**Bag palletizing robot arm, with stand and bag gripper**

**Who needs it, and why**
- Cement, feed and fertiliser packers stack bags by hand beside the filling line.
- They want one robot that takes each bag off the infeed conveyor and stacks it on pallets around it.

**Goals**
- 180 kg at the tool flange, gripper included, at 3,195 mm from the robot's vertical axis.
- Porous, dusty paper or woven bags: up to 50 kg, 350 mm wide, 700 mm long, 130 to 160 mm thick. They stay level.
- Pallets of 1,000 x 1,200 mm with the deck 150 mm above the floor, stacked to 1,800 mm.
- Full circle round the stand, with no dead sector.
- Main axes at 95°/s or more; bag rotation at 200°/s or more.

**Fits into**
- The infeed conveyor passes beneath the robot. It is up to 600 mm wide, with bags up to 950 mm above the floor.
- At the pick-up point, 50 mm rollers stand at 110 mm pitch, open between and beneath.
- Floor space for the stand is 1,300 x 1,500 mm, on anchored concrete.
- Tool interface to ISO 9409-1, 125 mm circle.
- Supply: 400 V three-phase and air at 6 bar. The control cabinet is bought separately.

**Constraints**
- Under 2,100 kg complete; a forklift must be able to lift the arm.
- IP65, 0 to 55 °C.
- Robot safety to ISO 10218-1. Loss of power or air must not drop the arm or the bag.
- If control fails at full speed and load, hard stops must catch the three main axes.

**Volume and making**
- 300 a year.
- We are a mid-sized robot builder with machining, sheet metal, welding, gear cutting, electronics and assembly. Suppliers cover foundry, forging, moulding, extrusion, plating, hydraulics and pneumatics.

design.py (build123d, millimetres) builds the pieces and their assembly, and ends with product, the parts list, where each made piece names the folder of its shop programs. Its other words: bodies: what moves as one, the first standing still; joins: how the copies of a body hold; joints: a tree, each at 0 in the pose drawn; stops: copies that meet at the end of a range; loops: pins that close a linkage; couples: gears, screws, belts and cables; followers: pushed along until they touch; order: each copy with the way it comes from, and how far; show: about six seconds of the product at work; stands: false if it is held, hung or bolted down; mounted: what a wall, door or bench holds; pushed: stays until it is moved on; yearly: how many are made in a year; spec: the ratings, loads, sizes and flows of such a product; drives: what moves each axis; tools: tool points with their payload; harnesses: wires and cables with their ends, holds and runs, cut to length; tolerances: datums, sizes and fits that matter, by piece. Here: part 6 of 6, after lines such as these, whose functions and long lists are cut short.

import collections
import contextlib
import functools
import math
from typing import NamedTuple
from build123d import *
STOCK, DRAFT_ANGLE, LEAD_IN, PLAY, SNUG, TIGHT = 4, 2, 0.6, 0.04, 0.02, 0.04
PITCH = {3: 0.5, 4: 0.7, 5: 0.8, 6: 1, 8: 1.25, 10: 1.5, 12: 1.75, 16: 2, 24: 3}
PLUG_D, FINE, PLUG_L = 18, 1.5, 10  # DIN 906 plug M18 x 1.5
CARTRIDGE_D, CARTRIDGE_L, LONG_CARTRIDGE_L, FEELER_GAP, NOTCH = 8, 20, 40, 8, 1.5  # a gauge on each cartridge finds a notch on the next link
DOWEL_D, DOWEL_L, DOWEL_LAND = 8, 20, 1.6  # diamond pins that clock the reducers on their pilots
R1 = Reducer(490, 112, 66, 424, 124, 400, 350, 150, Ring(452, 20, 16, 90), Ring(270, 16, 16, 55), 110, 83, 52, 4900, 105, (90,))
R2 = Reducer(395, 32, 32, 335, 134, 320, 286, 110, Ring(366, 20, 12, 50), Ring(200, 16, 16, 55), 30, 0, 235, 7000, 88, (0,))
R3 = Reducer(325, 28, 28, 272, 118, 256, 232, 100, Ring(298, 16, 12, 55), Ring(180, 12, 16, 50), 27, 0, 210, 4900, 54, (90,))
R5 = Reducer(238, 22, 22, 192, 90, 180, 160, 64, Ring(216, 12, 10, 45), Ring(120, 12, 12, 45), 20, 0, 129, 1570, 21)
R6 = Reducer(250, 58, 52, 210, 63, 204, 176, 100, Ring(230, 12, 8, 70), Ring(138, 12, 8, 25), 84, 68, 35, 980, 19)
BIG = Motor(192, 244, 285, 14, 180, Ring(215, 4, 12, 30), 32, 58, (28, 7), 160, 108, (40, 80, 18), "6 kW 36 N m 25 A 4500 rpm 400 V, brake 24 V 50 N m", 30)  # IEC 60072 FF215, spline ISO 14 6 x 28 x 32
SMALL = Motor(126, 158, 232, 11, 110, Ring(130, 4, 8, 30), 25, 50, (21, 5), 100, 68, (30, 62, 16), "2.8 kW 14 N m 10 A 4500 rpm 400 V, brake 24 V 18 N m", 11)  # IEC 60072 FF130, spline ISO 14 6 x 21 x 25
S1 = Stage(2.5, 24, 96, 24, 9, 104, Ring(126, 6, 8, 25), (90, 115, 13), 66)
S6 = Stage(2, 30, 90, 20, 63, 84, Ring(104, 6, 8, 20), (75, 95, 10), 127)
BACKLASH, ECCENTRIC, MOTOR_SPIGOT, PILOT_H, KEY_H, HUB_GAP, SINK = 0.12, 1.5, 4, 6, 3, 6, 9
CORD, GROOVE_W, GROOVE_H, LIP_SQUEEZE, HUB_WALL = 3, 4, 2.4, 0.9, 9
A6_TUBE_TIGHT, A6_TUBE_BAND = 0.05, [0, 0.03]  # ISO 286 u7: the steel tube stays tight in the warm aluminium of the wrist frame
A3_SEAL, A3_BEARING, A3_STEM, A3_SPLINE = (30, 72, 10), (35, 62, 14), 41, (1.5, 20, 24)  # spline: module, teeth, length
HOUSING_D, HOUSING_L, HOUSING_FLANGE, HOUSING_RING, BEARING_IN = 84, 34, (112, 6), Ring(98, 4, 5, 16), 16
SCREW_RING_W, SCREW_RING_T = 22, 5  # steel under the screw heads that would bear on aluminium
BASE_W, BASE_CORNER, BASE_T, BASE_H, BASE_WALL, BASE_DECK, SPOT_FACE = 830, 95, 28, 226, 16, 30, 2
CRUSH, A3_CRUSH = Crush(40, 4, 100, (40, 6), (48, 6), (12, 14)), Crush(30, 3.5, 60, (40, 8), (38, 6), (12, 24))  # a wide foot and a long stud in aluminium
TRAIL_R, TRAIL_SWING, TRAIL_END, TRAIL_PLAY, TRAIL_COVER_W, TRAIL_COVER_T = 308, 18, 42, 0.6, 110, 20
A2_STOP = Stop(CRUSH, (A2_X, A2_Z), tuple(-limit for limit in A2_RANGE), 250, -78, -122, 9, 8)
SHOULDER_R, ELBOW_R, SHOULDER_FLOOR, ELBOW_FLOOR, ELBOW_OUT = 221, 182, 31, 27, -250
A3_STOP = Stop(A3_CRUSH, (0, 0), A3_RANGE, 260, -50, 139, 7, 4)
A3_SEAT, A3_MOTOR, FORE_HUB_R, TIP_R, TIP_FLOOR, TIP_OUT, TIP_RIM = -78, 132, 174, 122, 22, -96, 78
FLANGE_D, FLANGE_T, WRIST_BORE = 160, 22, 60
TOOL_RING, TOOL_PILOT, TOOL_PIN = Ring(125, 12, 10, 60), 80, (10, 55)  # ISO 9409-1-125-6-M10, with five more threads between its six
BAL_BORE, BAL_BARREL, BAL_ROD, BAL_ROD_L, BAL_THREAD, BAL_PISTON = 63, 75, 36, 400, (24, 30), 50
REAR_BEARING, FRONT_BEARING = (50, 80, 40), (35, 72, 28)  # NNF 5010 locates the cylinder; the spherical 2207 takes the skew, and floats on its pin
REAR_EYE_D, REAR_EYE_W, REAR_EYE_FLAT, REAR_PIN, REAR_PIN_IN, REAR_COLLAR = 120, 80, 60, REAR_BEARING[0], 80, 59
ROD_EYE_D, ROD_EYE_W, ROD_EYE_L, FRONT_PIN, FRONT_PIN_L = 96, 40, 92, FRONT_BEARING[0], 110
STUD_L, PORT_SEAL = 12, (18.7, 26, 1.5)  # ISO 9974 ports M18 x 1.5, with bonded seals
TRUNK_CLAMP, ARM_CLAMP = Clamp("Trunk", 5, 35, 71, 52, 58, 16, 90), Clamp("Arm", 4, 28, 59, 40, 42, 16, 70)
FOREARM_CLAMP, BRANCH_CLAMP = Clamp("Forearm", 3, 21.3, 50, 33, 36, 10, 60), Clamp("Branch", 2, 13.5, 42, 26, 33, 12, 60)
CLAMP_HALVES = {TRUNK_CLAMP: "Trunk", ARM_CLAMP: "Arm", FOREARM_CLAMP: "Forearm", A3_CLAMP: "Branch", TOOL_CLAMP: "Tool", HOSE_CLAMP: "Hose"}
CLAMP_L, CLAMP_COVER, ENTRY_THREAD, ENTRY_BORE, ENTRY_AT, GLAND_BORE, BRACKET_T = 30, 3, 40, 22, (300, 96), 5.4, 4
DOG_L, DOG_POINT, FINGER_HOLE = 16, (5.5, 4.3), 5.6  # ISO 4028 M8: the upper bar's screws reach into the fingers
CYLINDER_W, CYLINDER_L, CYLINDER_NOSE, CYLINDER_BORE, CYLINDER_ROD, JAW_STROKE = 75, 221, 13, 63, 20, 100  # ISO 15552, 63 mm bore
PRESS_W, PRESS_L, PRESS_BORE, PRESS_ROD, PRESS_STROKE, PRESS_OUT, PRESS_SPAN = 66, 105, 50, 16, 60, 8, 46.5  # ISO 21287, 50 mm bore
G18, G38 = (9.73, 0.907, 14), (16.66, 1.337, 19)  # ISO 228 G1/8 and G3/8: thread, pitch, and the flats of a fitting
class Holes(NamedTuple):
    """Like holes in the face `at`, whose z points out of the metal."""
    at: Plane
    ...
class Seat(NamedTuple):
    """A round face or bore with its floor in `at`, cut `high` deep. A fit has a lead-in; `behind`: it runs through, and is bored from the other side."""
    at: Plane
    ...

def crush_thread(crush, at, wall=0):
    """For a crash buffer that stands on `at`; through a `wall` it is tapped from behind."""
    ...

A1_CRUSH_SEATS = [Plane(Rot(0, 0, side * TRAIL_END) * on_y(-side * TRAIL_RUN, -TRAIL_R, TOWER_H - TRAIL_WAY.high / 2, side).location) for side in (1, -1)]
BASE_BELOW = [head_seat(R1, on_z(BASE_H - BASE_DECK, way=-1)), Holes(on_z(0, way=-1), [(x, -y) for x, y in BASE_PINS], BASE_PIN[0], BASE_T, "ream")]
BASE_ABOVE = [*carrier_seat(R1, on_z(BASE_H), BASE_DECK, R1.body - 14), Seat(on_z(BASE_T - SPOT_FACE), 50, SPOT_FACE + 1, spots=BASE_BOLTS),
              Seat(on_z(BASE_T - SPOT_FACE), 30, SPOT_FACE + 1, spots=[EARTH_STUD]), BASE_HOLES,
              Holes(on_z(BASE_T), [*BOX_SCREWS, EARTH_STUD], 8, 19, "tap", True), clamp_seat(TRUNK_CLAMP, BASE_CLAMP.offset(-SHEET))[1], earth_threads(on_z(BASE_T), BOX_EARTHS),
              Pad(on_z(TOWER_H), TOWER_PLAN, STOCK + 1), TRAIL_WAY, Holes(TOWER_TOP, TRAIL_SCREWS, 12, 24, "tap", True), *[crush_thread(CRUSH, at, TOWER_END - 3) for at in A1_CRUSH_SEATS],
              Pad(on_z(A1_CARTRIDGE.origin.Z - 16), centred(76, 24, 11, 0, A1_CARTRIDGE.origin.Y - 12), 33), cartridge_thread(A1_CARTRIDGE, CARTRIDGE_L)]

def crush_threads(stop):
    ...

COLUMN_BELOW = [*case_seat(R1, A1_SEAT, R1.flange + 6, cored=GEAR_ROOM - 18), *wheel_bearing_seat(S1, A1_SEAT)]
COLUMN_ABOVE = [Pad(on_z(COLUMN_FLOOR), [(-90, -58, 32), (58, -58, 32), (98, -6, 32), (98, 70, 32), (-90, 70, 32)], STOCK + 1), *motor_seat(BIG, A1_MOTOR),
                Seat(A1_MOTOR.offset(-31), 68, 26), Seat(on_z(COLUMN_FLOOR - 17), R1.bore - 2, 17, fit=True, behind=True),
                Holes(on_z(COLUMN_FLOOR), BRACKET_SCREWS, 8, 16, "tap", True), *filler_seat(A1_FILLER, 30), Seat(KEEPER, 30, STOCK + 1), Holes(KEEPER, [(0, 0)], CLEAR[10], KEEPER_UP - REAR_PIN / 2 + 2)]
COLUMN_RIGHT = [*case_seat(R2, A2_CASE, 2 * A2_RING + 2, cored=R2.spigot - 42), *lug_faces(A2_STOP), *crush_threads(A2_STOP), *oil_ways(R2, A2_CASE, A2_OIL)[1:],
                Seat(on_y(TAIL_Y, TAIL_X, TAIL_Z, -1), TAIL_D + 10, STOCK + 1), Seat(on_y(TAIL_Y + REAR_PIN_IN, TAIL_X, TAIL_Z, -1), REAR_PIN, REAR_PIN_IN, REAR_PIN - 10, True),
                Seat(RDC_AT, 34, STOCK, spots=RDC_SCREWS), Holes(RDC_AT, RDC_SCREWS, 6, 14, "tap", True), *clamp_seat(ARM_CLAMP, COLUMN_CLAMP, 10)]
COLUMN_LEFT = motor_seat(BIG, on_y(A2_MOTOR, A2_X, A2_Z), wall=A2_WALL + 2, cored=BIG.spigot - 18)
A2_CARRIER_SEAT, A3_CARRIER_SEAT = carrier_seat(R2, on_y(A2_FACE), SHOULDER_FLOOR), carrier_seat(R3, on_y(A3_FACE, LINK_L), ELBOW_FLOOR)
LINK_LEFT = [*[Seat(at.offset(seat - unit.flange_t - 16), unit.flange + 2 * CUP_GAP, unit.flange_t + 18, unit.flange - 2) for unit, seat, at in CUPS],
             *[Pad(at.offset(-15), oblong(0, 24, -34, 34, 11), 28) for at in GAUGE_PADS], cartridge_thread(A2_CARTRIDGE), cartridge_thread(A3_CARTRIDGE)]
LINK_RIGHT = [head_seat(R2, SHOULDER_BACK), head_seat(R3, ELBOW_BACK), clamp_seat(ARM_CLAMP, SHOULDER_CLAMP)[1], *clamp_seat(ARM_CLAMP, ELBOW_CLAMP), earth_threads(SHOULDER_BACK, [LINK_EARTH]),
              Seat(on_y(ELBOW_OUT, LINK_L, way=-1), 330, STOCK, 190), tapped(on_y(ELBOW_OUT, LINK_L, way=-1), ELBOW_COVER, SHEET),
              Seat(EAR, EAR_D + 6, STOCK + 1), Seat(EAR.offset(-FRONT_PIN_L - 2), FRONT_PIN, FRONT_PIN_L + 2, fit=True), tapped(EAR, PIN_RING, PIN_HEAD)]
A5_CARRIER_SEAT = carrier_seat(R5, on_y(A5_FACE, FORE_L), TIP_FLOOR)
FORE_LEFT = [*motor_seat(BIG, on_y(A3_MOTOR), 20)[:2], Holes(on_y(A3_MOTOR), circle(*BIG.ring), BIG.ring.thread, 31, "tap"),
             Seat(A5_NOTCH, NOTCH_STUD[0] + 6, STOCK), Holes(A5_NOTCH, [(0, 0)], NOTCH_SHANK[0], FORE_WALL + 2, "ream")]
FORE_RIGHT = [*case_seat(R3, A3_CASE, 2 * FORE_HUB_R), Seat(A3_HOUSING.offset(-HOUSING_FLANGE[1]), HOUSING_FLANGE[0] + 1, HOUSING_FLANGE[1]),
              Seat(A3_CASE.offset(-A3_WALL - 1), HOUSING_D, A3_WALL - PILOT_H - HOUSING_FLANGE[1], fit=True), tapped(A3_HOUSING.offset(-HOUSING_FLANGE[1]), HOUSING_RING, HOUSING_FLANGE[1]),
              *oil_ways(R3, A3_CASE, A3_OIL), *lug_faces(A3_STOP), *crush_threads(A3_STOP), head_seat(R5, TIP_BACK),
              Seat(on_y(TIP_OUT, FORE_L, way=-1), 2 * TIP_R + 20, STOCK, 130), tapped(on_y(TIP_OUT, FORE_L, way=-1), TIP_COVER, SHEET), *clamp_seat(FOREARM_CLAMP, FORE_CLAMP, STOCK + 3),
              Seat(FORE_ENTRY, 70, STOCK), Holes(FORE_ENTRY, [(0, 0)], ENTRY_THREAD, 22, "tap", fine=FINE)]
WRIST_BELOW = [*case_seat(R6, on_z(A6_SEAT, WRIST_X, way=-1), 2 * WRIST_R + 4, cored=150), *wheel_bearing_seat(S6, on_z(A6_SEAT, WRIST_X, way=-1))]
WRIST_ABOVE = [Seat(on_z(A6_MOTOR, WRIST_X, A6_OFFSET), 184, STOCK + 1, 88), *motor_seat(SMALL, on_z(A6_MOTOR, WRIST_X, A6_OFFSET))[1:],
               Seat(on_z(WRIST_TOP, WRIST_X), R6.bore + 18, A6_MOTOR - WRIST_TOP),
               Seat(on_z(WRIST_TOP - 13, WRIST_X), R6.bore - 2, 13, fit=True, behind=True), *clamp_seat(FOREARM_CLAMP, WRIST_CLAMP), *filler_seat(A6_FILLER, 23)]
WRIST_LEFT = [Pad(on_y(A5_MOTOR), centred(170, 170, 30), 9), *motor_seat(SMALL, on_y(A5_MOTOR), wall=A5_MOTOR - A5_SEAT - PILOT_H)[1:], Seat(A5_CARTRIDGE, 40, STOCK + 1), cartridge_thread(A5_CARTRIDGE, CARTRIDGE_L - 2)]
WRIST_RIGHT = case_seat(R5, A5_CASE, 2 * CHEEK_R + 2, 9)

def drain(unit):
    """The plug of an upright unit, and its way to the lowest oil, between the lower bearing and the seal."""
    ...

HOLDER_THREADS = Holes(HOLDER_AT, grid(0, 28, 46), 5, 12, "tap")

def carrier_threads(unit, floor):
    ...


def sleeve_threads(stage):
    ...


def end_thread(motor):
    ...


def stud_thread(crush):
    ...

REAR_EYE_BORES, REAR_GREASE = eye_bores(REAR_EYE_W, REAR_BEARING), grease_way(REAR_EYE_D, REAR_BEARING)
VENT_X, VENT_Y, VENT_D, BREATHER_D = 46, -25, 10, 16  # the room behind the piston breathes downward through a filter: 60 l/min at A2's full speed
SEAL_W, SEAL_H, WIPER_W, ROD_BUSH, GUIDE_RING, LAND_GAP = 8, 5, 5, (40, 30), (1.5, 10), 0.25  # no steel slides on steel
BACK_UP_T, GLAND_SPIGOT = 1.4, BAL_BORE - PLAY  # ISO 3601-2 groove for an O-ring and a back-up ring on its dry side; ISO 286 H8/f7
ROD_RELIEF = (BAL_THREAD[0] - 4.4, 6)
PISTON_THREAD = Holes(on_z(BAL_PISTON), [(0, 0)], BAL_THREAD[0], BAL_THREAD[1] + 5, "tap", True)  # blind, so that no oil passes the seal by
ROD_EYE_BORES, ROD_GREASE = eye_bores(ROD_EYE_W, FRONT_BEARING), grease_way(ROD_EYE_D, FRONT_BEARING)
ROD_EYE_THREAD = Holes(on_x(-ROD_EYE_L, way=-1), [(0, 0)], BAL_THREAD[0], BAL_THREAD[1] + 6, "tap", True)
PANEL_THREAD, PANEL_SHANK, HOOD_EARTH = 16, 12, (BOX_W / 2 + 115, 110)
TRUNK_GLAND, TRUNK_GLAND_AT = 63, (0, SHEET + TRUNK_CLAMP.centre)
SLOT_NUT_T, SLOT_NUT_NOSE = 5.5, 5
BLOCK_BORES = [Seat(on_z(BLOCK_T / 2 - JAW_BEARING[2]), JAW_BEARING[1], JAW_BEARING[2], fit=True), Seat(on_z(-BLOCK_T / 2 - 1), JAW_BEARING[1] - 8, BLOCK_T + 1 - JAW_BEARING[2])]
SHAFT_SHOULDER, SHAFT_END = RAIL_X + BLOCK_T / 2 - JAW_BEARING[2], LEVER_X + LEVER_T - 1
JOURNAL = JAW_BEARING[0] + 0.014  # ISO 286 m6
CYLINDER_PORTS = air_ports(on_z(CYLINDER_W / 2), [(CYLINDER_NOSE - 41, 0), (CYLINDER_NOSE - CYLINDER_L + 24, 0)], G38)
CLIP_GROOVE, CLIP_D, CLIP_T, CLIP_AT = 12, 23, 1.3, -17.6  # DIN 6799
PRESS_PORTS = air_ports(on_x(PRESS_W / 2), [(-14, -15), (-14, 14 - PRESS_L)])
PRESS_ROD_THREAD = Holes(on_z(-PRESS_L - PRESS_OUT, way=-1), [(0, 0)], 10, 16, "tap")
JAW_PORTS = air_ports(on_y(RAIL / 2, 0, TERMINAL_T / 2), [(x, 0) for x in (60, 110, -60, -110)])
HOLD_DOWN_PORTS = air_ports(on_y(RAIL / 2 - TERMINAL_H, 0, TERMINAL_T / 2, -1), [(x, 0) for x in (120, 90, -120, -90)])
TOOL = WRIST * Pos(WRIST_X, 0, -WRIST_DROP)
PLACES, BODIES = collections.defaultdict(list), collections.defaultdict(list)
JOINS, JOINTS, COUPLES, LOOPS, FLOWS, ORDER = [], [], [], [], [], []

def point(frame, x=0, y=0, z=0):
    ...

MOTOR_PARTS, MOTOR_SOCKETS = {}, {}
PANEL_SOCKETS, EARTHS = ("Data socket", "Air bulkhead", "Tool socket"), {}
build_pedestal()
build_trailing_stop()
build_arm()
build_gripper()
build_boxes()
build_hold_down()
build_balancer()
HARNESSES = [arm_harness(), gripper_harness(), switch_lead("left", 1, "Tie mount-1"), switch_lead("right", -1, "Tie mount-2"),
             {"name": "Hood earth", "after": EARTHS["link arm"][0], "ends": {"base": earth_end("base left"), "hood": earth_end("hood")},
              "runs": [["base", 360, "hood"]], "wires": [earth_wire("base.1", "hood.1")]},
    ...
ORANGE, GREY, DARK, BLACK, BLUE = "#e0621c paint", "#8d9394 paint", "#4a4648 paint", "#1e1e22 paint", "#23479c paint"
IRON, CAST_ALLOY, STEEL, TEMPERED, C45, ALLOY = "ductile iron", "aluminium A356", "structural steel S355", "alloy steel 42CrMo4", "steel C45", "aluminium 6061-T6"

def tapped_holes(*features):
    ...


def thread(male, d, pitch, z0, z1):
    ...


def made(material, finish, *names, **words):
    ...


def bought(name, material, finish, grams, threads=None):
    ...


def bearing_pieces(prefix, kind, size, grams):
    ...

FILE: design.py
def reducer_pieces(axis, unit, floor, input_grams):
    name, kg = f"cycloidal reducer {unit.torque} N m {unit.ratio}:1{', hollow' * bool(unit.bore)}", unit.kg
    case_threads = tapped_holes(drain(unit)[0], *[HOLDER_THREADS] * (unit is R6)) if unit.bore else None
    pieces = {"reducer case": bought(name, IRON, ORANGE, 400 * kg, case_threads),
              "reducer carrier": bought(name, IRON, "steel", 340 * kg, tapped_holes(carrier_threads(unit, floor))),
              **{part: bought(name, "bearing steel 100Cr6", "steel", share * kg) for part, share in
                 (("main bearing outer ring", 8), ("main bearing inner ring", 14), ("cycloid disc", 76), ("crankshaft", 9))},
              "output seal": bought(name, "rubber FKM", "black rubber", 2 * kg),
              "input gear": bought(name, "case-hardening steel 16MnCr5", "steel", input_grams, tapped_holes(sleeve_threads(S1 if unit is R1 else S6)) if unit.bore else None)}
    if unit is R3:
        pieces["coupling"] = bought(name, "case-hardening steel 16MnCr5", "steel", 880)
    if unit.bore:
        size = (S1 if unit is R1 else S6).bearing
        pieces["tube seal"] = bought(f"shaft seal {unit.bore - 3} x {unit.bore + 12} x 8", "rubber FKM", "black rubber", 25)
        pieces |= bearing_pieces("wheel bearing", f"ball bearing 618{size[0] // 5} C3", size, size[0] * size[2] / 4.5)
    return {f"{axis} {part}": piece for part, piece in pieces.items()}


def motor_pieces(prefix, motor):
    parts = (("housing", "aluminium A380", BLACK, 290), ("stator", "electrical steel M270-35A", "copper", 340), ("rotor", C45, "steel", 230), ("brake", C45, "blackened steel", 90),
             ("resolver", "electrical steel M270-35A", "steel", 13), ("socket", "zinc", "nickel", 6), ("seal", "rubber FKM", "black rubber", 1),
             ("bearing outer ring", "bearing steel 100Cr6", "steel", 7), ("bearing inner ring", "bearing steel 100Cr6", "steel", 3), *[("power socket", "zinc", "nickel", 10)] * (motor is BIG))
    return {f"{prefix} {part}": bought(f"AC servo motor {motor.rating}, with resolver", material, finish, share * motor.kg, tapped_holes(end_thread(motor)) if part == "rotor" else None)
            for part, material, finish, share in parts}


JAW_CYLINDER, HOLD_DOWN_CYLINDER = "air cylinder ISO 15552 63 x 100 with trunnion, clevis and two switches 24 V", "compact air cylinder ISO 21287 50 x 60"
VALVES = "valve terminal 24 V 4 W with inlet check valve, two bistable 5/2 valves, exhaust throttles and a lockable pressure regulator"
CLAMPS = TRUNK_CLAMP, ARM_CLAMP, FOREARM_CLAMP, BRANCH_CLAMP
PIECES = {
    **made(STEEL, GREY, "Pedestal foot", "Pedestal leg", "Pedestal cross beam", "Pedestal side beam", "Pedestal gusset", "Pedestal top", "Pedestal pad"),
    **made(IRON, DARK, "Base", threads=tapped_holes(*[crush_thread(CRUSH, at) for at in A1_CRUSH_SEATS])),
    **made(IRON, ORANGE, "Column", threads=tapped_holes(*crush_threads(A2_STOP))),
    **made(IRON, ORANGE, "Link arm"),
    **made(CAST_ALLOY, ORANGE, "Forearm", threads=tapped_holes(*crush_threads(A3_STOP))),  # heat treated to T6 at the foundry
    **made(CAST_ALLOY, ORANGE, "Wrist frame"),  # heat treated to T6 at the foundry
    **made(TEMPERED, "steel", "A1 wheel", "A1 pinion", "A6 wheel", "A6 pinion"),
    **made(TEMPERED, "nickel", "Tool flange"),
    **made(TEMPERED, "steel", "Balancer rear pin", "Balancer front pin", "Trailing stop"),
    **made(C45, "steel", "A1 guide tube", "A6 guide tube", "Balancer gland", "Balancer spacer", "Pinion washer", "A3 bearing housing"),
    **made(C45, "nickel", "Jaw shaft"),
    **made(C45, "zinc steel", "Jaw hub", "Wrist screw ring", "Tool screw ring"),
    **made("stainless steel 303", "stainless steel", "Notch stud"),
    **made(STEEL, "zinc steel", "Jaw crank", "Crank hub", "Cartridge holder"),
    **made(STEEL, DARK, "Trailing stop cover"),
    **made("steel DC01", ORANGE, "Elbow cover", "Wrist cover"),
    **made("steel DC01", DARK, "Connector tray", "Connector tray front", "Connector hood", "Connector lid"),
    **made("foam", "black rubber", "Connector gasket"),  # closed-cell EPDM
    **made("PP", "black plastic", "Cable liner"),
    **made("mild steel S235", "zinc steel", "Clamp bracket", "Union driver"),
    **made("mild steel S235", "zinc steel", "Crush cup", threads=stud_thread(CRUSH)),
    **made("mild steel S235", "zinc steel", "A3 crush cup", threads=stud_thread(A3_CRUSH)),
    **made("TPU", "white plastic", "Buffer cap", "A3 buffer cap"),
    **made(STEEL, BLACK, "Balancer barrel", "Balancer eye", "Balancer head"),
    **made(STEEL, BLACK, "Balancer rod eye", threads=tapped_holes(ROD_EYE_THREAD)),
    **made(TEMPERED, "chrome", "Balancer rod", threads=[*thread(True, BAL_THREAD[0], PITCH[24], -ROD_RELIEF[1], -BAL_THREAD[1]),
                                                          *thread(True, BAL_THREAD[0], PITCH[24], BAL_ROD_L + ROD_RELIEF[1], BAL_ROD_L + BAL_THREAD[1])]),
    **made(C45, "steel", "Balancer piston", threads=tapped_holes(PISTON_THREAD)),
    **made(ALLOY, BLACK, "Converter box", "Converter lid"),
    **made("rubber NBR", "black rubber", "Converter gasket"),
    **made("FR4", "green plastic", "Resolver board"),
    **made(ALLOY, "aluminium", "Gripper adapter", "Gripper plate", "Cylinder mount", "End tie", "Trunnion lug", "Bearing block", "Hub cap", "Finger bar", "Finger"),
    **made(ALLOY, "aluminium", *[f"{clamp.name} clamp spacer" for clamp in CLAMPS]),
    **made("aluminium 6063-T6", "aluminium", "Gripper rail"),
    **made("aluminium 5052-H32", "aluminium", "Hold-down plate"),
    **made(ALLOY, BLUE, "Jaw lever"),
    **reducer_pieces("A1", R1, BASE_DECK, 2600), **reducer_pieces("A2", R2, SHOULDER_FLOOR, 590), **reducer_pieces("A3", R3, ELBOW_FLOOR, 1210),
    **reducer_pieces("A5", R5, TIP_FLOOR + SCREW_RING_T, 370), **reducer_pieces("A6", R6, FLANGE_T - SINK, 2000), **motor_pieces("Arm motor", BIG), **motor_pieces("Wrist motor", SMALL),
    **{name: {"bought": f"{standard} {name.split()[-1]}"} for name in PLACES for kind, standard in
       (("Screw", "ISO4762"), ("Set screw", "ISO4026"), ("Button screw", "ISO7380"), ("Bolt", "ISO4017"), ("Lock nut", "ISO10511"), ("Washer", "ISO7089")) if name.startswith(kind + " M")},
    **{name: {"bought": f"ORING {name.split()[-1]}x{CORD}"} for name in PLACES if name.startswith("O-ring")},
    **{f"{name} clamp half": bought(f"clamp half DIN 3015-1 group {clamp.group}, {clamp.bore} mm", "PA6", "black plastic", clamp.width * clamp.high / 130) for clamp, name in CLAMP_HALVES.items()},
    **{f"{clamp.name} clamp cover": bought(f"cover plate DIN 3015-1 group {clamp.group}", "mild steel S235", "zinc steel", 0.67 * clamp.width) for clamp in CLAMPS},
    "Round locating pin": bought("locating pin DIN 6321 B 20 x 25", "tool steel O1", "steel", 76),
    "Flatted locating pin": bought("locating pin DIN 6321 C 20 x 25", "tool steel O1", "steel", 54),
    "Clevis clip": {"bought": f"DIN6799 {CLIP_GROOVE}"},
    "Tool pin": {"bought": "ISO2338 {}x{}".format(*TOOL_PIN)},
    "Dowel pin": bought(f"straight diamond locating pin {DOWEL_D} m6 x {DOWEL_L}, hardened and ground", "tool steel O1", "steel", 7),
    "Dog screw": bought(f"set screw with dog point ISO 4028 M8 x {DOG_L}", "bolt steel 23MnB4", "blackened steel", 4, thread(True, 8, PITCH[8], 0, DOG_POINT[1] - DOG_L)),
    "Clinch nut": {"bought": "CLINCH M5"},
    "Jaw bearing outer ring": {"bought": "BEARING 6205"},
    "Jaw bearing inner ring": {"bought": "BEARING 6205"},
    "Oil plug": bought("magnetic plug DIN 906 M18 x 1.5", C45, "zinc steel", 16, thread(True, PLUG_D, FINE, 0, -PLUG_L)),
    **{name: bought(f"gauge cartridge M8 x {length} with sprung feeler and cap", "stainless steel 303", "stainless steel", 10 + length / 4, thread(True, CARTRIDGE_D, PITCH[CARTRIDGE_D], 0, -length))
       for name, length in (("Zeroing cartridge", CARTRIDGE_L), ("Long zeroing cartridge", LONG_CARTRIDGE_L))},
    **bearing_pieces("A3 input bearing", "sealed ball bearing 6007 C3", A3_BEARING, 150),
    **bearing_pieces("Rear bearing", "sealed double-row cylindrical roller bearing NNF 5010", REAR_BEARING, 760),
    **bearing_pieces("Front bearing", "sealed spherical roller bearing BS2-2207", FRONT_BEARING, 520),
    "A3 input seal": bought("shaft seal DIN 3760 {} x {} x {}".format(*A3_SEAL), "rubber FKM", "black rubber", 35),
    "Shaft circlip": {**bought("circlip DIN 471 35 x 1.5", "spring steel", "blackened steel", 4), "flexible": True},
    "Bore circlip": {**bought("circlip DIN 472 62 x 2", "spring steel", "blackened steel", 11), "flexible": True},
    "Conduit gland": bought("divisible conduit gland M40 x 1.5", "PA6", "black plastic", 55, thread(True, ENTRY_THREAD, FINE, 0, -14)),
    "Cable gland": bought("EMC cable gland M12 x 1.5", "brass C360", "nickel", 14, thread(True, 12, FINE, 0, -8)),
    "Power socket": bought("modular heavy-duty panel socket size 24 B, five modules of 3 contacts 690 V 40 A and 4 for 10 A, and an earth module with a leading contact and six terminals for 6 mm2",
                           "aluminium A380", "grey paint", 380),
    "Trunk gland": bought("divisible cable gland M63 x 1.5 with a slit seal for each cable, IP66", "PA6", "black plastic", 110, thread(True, TRUNK_GLAND, FINE, 0, -12)),  # drawn with one bore

    "Trunk gland nut": bought("divisible lock nut M63 x 1.5", "PA6", "black plastic", 14, thread(False, TRUNK_GLAND, FINE, 0, 7)),
    **{f"Rotary union {part}": bought("rotary union with slip ring, one air way 8 mm 10 bar and 8 rings 30 V 2 A, IP65", ALLOY, "aluminium", grams) for part, grams in (("stator", 480), ("rotor", 260))},
    "Port seal": bought("bonded seal {} x {} x {}".format(*PORT_SEAL), STEEL, "zinc steel", 2.5),
    "Sealing washer": bought("bonded seal 6.7 x 11 x 1", STEEL, "zinc steel", 0.5),
    **{name: bought(kind, "brass C360", "nickel", 30, thread(True, PANEL_THREAD, FINE, 0, -PANEL_SHANK)) for name, kind in
       zip(PANEL_SOCKETS, ("bulkhead coupler M12, pins outside, with M16 x 1.5 neck, 8 contacts 30 V", "push-in bulkhead union 8 mm", "bulkhead coupler M12, pins inside, with M16 x 1.5 neck, 8 contacts 30 V"))},  # without inserts
    "Panel nut": bought("lock nut M16 x 1.5", "brass C360", "nickel", 5, thread(False, PANEL_THREAD, FINE, 0, 4)),
    **{name: bought(*kind, thread(True, PLUG_D, FINE, 0, -STUD_L)) for name, *kind in
       (("Accumulator", "diaphragm accumulator 0.95 l 330 bar", STEEL, BLACK, 4600), ("Pressure gauge", "pressure gauge 50 mm 400 bar", "stainless steel 304", "stainless steel", 120),
        ("Charging coupling", "test and filling coupling M18 x 1.5 with check valve and cap, 630 bar", STEEL, "zinc steel", 90),
        ("Bursting disc", "bursting disc plug M18 x 1.5, 320 bar", "stainless steel 304", "stainless steel", 70))},
    "Breather": bought("filter breather M16 x 1.5, 3 um, 150 l/min at 20 mbar, with splash cap", "PA6", "black plastic", 35, thread(True, BREATHER_D, FINE, 0, -10)),
    "Grease nipple": bought("grease nipple DIN 71412 A M6", STEEL, "zinc steel", 4, thread(True, 6, PITCH[6], 0, -5.5)),
    "O-ring 58": bought("O-ring 58 x 3, NBR 90 Shore A", "rubber NBR", "black rubber", 1.7),
    "Back-up ring": {**bought("back-up ring ISO 3601-4 58.2 x 63 x 1.4, scarf cut", "PTFE", "white plastic", 1.4), "flexible": True},
    "Piston seal": bought("piston seal 63 x 53 x 8", "TPU", "blue rubber", 9),
    "Rod seal": bought("rod seal 36 x 48 x 8", "TPU", "blue rubber", 5),
    "Rod wiper": bought("rod wiper 36 x 46 x 5", "TPU", "blue rubber", 3),
    "Guide band": {**bought("bronze-filled guide strip 10 x 1.5, cut off the roll", "PTFE", "brown plastic", 8), "flexible": True},
    "Rod bush": bought("plain bearing bush 36 x 40 x 30", "phosphor bronze", "bronze", 62),
    "Trunnion bush": bought("plain bearing bush 20 x 23 x 20", "sintered bronze", "bronze", 15),
    "Crank bush": bought("plain bearing bush 16 x 18 x 16", "sintered bronze", "bronze", 6),
    "Slot nut": bought("T-slot nut M8 for a 10 mm slot", STEEL, "zinc steel", 20, thread(False, 8, PITCH[8], SLOT_NUT_NOSE, -SLOT_NUT_T)),
    "Tie mount": bought("cable tie clip for a 10 mm slot", "PA6", "black plastic", 2),
    "Key": bought("parallel key DIN 6885 A 8 x 7 x 45", C45, "steel", 19),
    "Clevis pin": bought("clevis pin 16 x 37 with groove", C45, "zinc steel", 66),
    "Jaw cylinder": bought(JAW_CYLINDER, "aluminium 6063-T6", "aluminium", 2300, tapped_holes(CYLINDER_PORTS)),
    "Jaw cylinder rod": bought(JAW_CYLINDER, "stainless steel 420", "chrome", 1100),
    "Cylinder switch": bought(JAW_CYLINDER, "PA6", "black plastic", 30),
    "Hold-down cylinder": bought(HOLD_DOWN_CYLINDER, "aluminium 6063-T6", "aluminium", 720, tapped_holes(PRESS_PORTS)),
    "Hold-down rod": bought(HOLD_DOWN_CYLINDER, "stainless steel 420", "chrome", 230, tapped_holes(PRESS_ROD_THREAD)),
    "Valve terminal": bought(VALVES, ALLOY, "aluminium", 1100, tapped_holes(JAW_PORTS, HOLD_DOWN_PORTS)),
    "Solenoid valve": bought(VALVES, "PA6-GF30", "black plastic", 180),
    "Pressure regulator": bought(VALVES, "PA6-GF30", "black plastic", 60),
    "Air elbow": bought("push-in swivel elbow G1/8, 8 mm", "brass C360", "nickel", 18, thread(True, *G18[:2], 0, -6 * G18[1])),
    "Large air elbow": bought("push-in swivel elbow G3/8, 8 mm", "brass C360", "nickel", 32, thread(True, *G38[:2], 0, -6 * G38[1])),
}


def held_round(at, d, position=0):
    """A bore drawn at its nominal size is H7; any other is drawn at the middle of its band."""
    return {"at": at, "d": round(d, 3), "size": "JS7" if d % 1 else "H7", **({"position": position} if position else {})}


def fits_of(features):
    return [f for f in features if isinstance(f, Seat) and f.fit]


def held_close(reducer_sides=(), motor_sides=(), others=(), zones=(0, 0)):
    """Every fit of a milled piece. Datum A is the first reducer's seat, B and C are the reducers' pilots.
    A bore that is cut in a pilot's set-up is in line with it; a motor's pilot that is cut from the other side is placed from it."""
    in_line, placed = zones
    pilots = [fits_of(side)[0] for side in reducer_sides]
    features = [f for side in (*reducer_sides, *motor_sides, others) for f in side]

    def position(f):
        if f.behind or any(f in fits_of(side)[1:] for side in reducer_sides):
            return in_line
        return placed * any(f is fits_of(side)[0] for side in motor_sides)

    bores = [held_round(point(f.at.location, z=f.high - 3), f.d, position(f)) for f in fits_of(features)]
    pins = [held_round(point(f.at.location, *spot, -f.depth / 2), f.d, 0.2 * f.blind) for f in features if isinstance(f, Holes) and f.kind == "ream" for spot in f.spots]
    datums = [point(f.at.location, 0, f.d / 2 + 4, f.high) for f in pilots[:1]] + [point(f.at.location, f.d / 2, 0, f.high - 3) for f in pilots]
    return {"general": "ISO 2768-mK", **({"datums": datums} if pilots else {}), "features": bores + pins}


def turned_close(*rounds):
    """Rounds (d, z, band) of a turned piece."""
    return {"general": "ISO 2768-mK", "features": [{"at": [round(d / 2, 3), 0, z], "size": band} for d, z, band in rounds]}


# Position zones, in line and placed. A sun stands 0.06 off its reducer's axis at most, which takes 0.044 of the 0.12 backlash that the input gears are ordered with.
# A spur stage's centres are 0.12 off at most, which takes 0.09 of its 0.24. The crowned spline of A3 takes up the 0.15 of its motor
COLUMN_ZONES, FORE_ZONES, WRIST_ZONES = (0.12, 0.12), (0.12, 0.18), (0.08, 0.1)
TOLERANCES = {
    "Base": held_close([BASE_ABOVE], others=BASE_BELOW),
    "Column": held_close([COLUMN_BELOW, COLUMN_RIGHT], [COLUMN_ABOVE, COLUMN_LEFT], zones=COLUMN_ZONES),
    "Link arm": held_close([A2_CARRIER_SEAT, A3_CARRIER_SEAT], others=[*LINK_LEFT, *LINK_RIGHT]),
    "Forearm": held_close([FORE_RIGHT, A5_CARRIER_SEAT], [FORE_LEFT], zones=FORE_ZONES),
    "Wrist frame": held_close([WRIST_BELOW, WRIST_RIGHT], [WRIST_ABOVE, WRIST_LEFT], zones=WRIST_ZONES),
    "Balancer eye": held_close(others=REAR_EYE_BORES), "Balancer rod eye": held_close(others=ROD_EYE_BORES), "Bearing block": held_close(others=BLOCK_BORES),
    "A3 bearing housing": turned_close((HOUSING_D - SNUG, -HOUSING_L + 6, "js7"), (A3_BEARING[1] - SNUG, -BEARING_IN - 6, "JS7"), (A3_SEAL[1], -6, "H8")),
    **{f"{axis} guide tube": turned_close((unit.bore - 2 + 2 * tight, -6, band), (unit.bore - 3, -60, "h9"))
       for axis, unit, tight, band in (("A1", R1, TIGHT, "js7"), ("A6", R6, A6_TUBE_TIGHT, A6_TUBE_BAND))},
    "Balancer rear pin": turned_close((REAR_PIN - SNUG, 20, "js6")), "Balancer front pin": turned_close((FRONT_PIN - SNUG, 20, "js6")),
    "Balancer barrel": turned_close((BAL_BORE, 100, "H8")), "Balancer gland": turned_close((GLAND_SPIGOT, 8, "js7"), (ROD_BUSH[0], 8, "H7")),
    "Jaw shaft": turned_close(*[(JOURNAL, way * (SHAFT_SHOULDER + 6), "js6") for way in (1, -1)]),
}


def pose(a1, a2, a3, a6):
    return {"A1": a1, "A2": a2, "A3": a3, "A5": -a2 - a3, "A6": a6}


def grip(shut):
    return {"left piston": round(-JAW_STROKE * shut, 2), "right piston": round(-JAW_STROKE * shut, 2), "hold-down": PRESS_STROKE * shut}


product = {
    "name": "Five-axis bag palletizing robot with finger gripper",
    "yearly": 300,
    "pieces": PIECES,
    "bodies": dict(BODIES),
    "joins": JOINS,
    "joints": JOINTS,
    "couples": COUPLES,
    "loops": LOOPS,
    "drives": [*[{"joint": axis, "by": MOTOR_PARTS[axis], "rated": rated, "peak": peak, "speed": speed, "brake": True} for axis, rated, peak, speed in
                 (("A1", R1.torque, 12000, 96), ("A2", R2.torque, 17500, 96),  # the balancer takes 6800 N m off A2 at full stretch
                  ("A3", R3.torque, 12000, 114), ("A5", 1500, 3900, 173), ("A6", R6.torque, 2450, 242))],  # the motor limits A5, the reducers the others
               *[{"joint": name, "by": MOTOR_PARTS[name], "rated": rated, "peak": peak, "speed": 400} for name, rated, peak in
                 (("left piston", 1680, 2240), ("right piston", 1680, 2240),  # at 6 and 8 bar
                  ("hold-down", 390, 390))]],  # at 1 bar; two cylinders drive it and one is named
    "stops": [{"joint": name, "at": round(at, 2), "between": MOTOR_PARTS[name]} for name, stroke in
              (("left piston", -JAW_STROKE), ("right piston", -JAW_STROKE), ("hold-down", PRESS_STROKE)) for at in (0, stroke)]
    + [{"joint": "trailing stop", "at": way * TRAIL_SWING, "between": ["Trailing stop-1", f"Buffer cap-{k}"]} for k, way in ((1, 1), (2, -1))],
    "followers": [{"joint": "trailing stop", "between": ["Trailing stop-1", "Column-1"], "pushed": True}],
    "tools": [{"on": "Tool flange-1", "at": point(TOOL), "payload_kg": 180}],  # the gripper is part of this load
    "tolerances": TOLERANCES,
    "harnesses": HARNESSES,
    "order": ORDER,
    "show": [{"move": pose(0, 28, -2, 0), "seconds": 1.1}, {"move": grip(1), "seconds": 0.5}, {"move": pose(0, -8, -16, 0), "seconds": 1},
             {"move": pose(90, -6, -10, 90), "seconds": 1.6}, {"move": pose(90, -4, 6, 90), "seconds": 0.6}, {"move": grip(0), "seconds": 0.5},
             {"move": pose(0, 0, 0, 0), "seconds": 1.6}],
    "stands": False,
    "mounted": [f"Pedestal foot-{k}" for k in (1, 2, 3, 4)],  # on the foundation's anchors, four to a foot
    "spec": {"grams": 1093000 + 570000 + 52000, "volts": 400, "ip": 65, "flows": FLOWS},
}
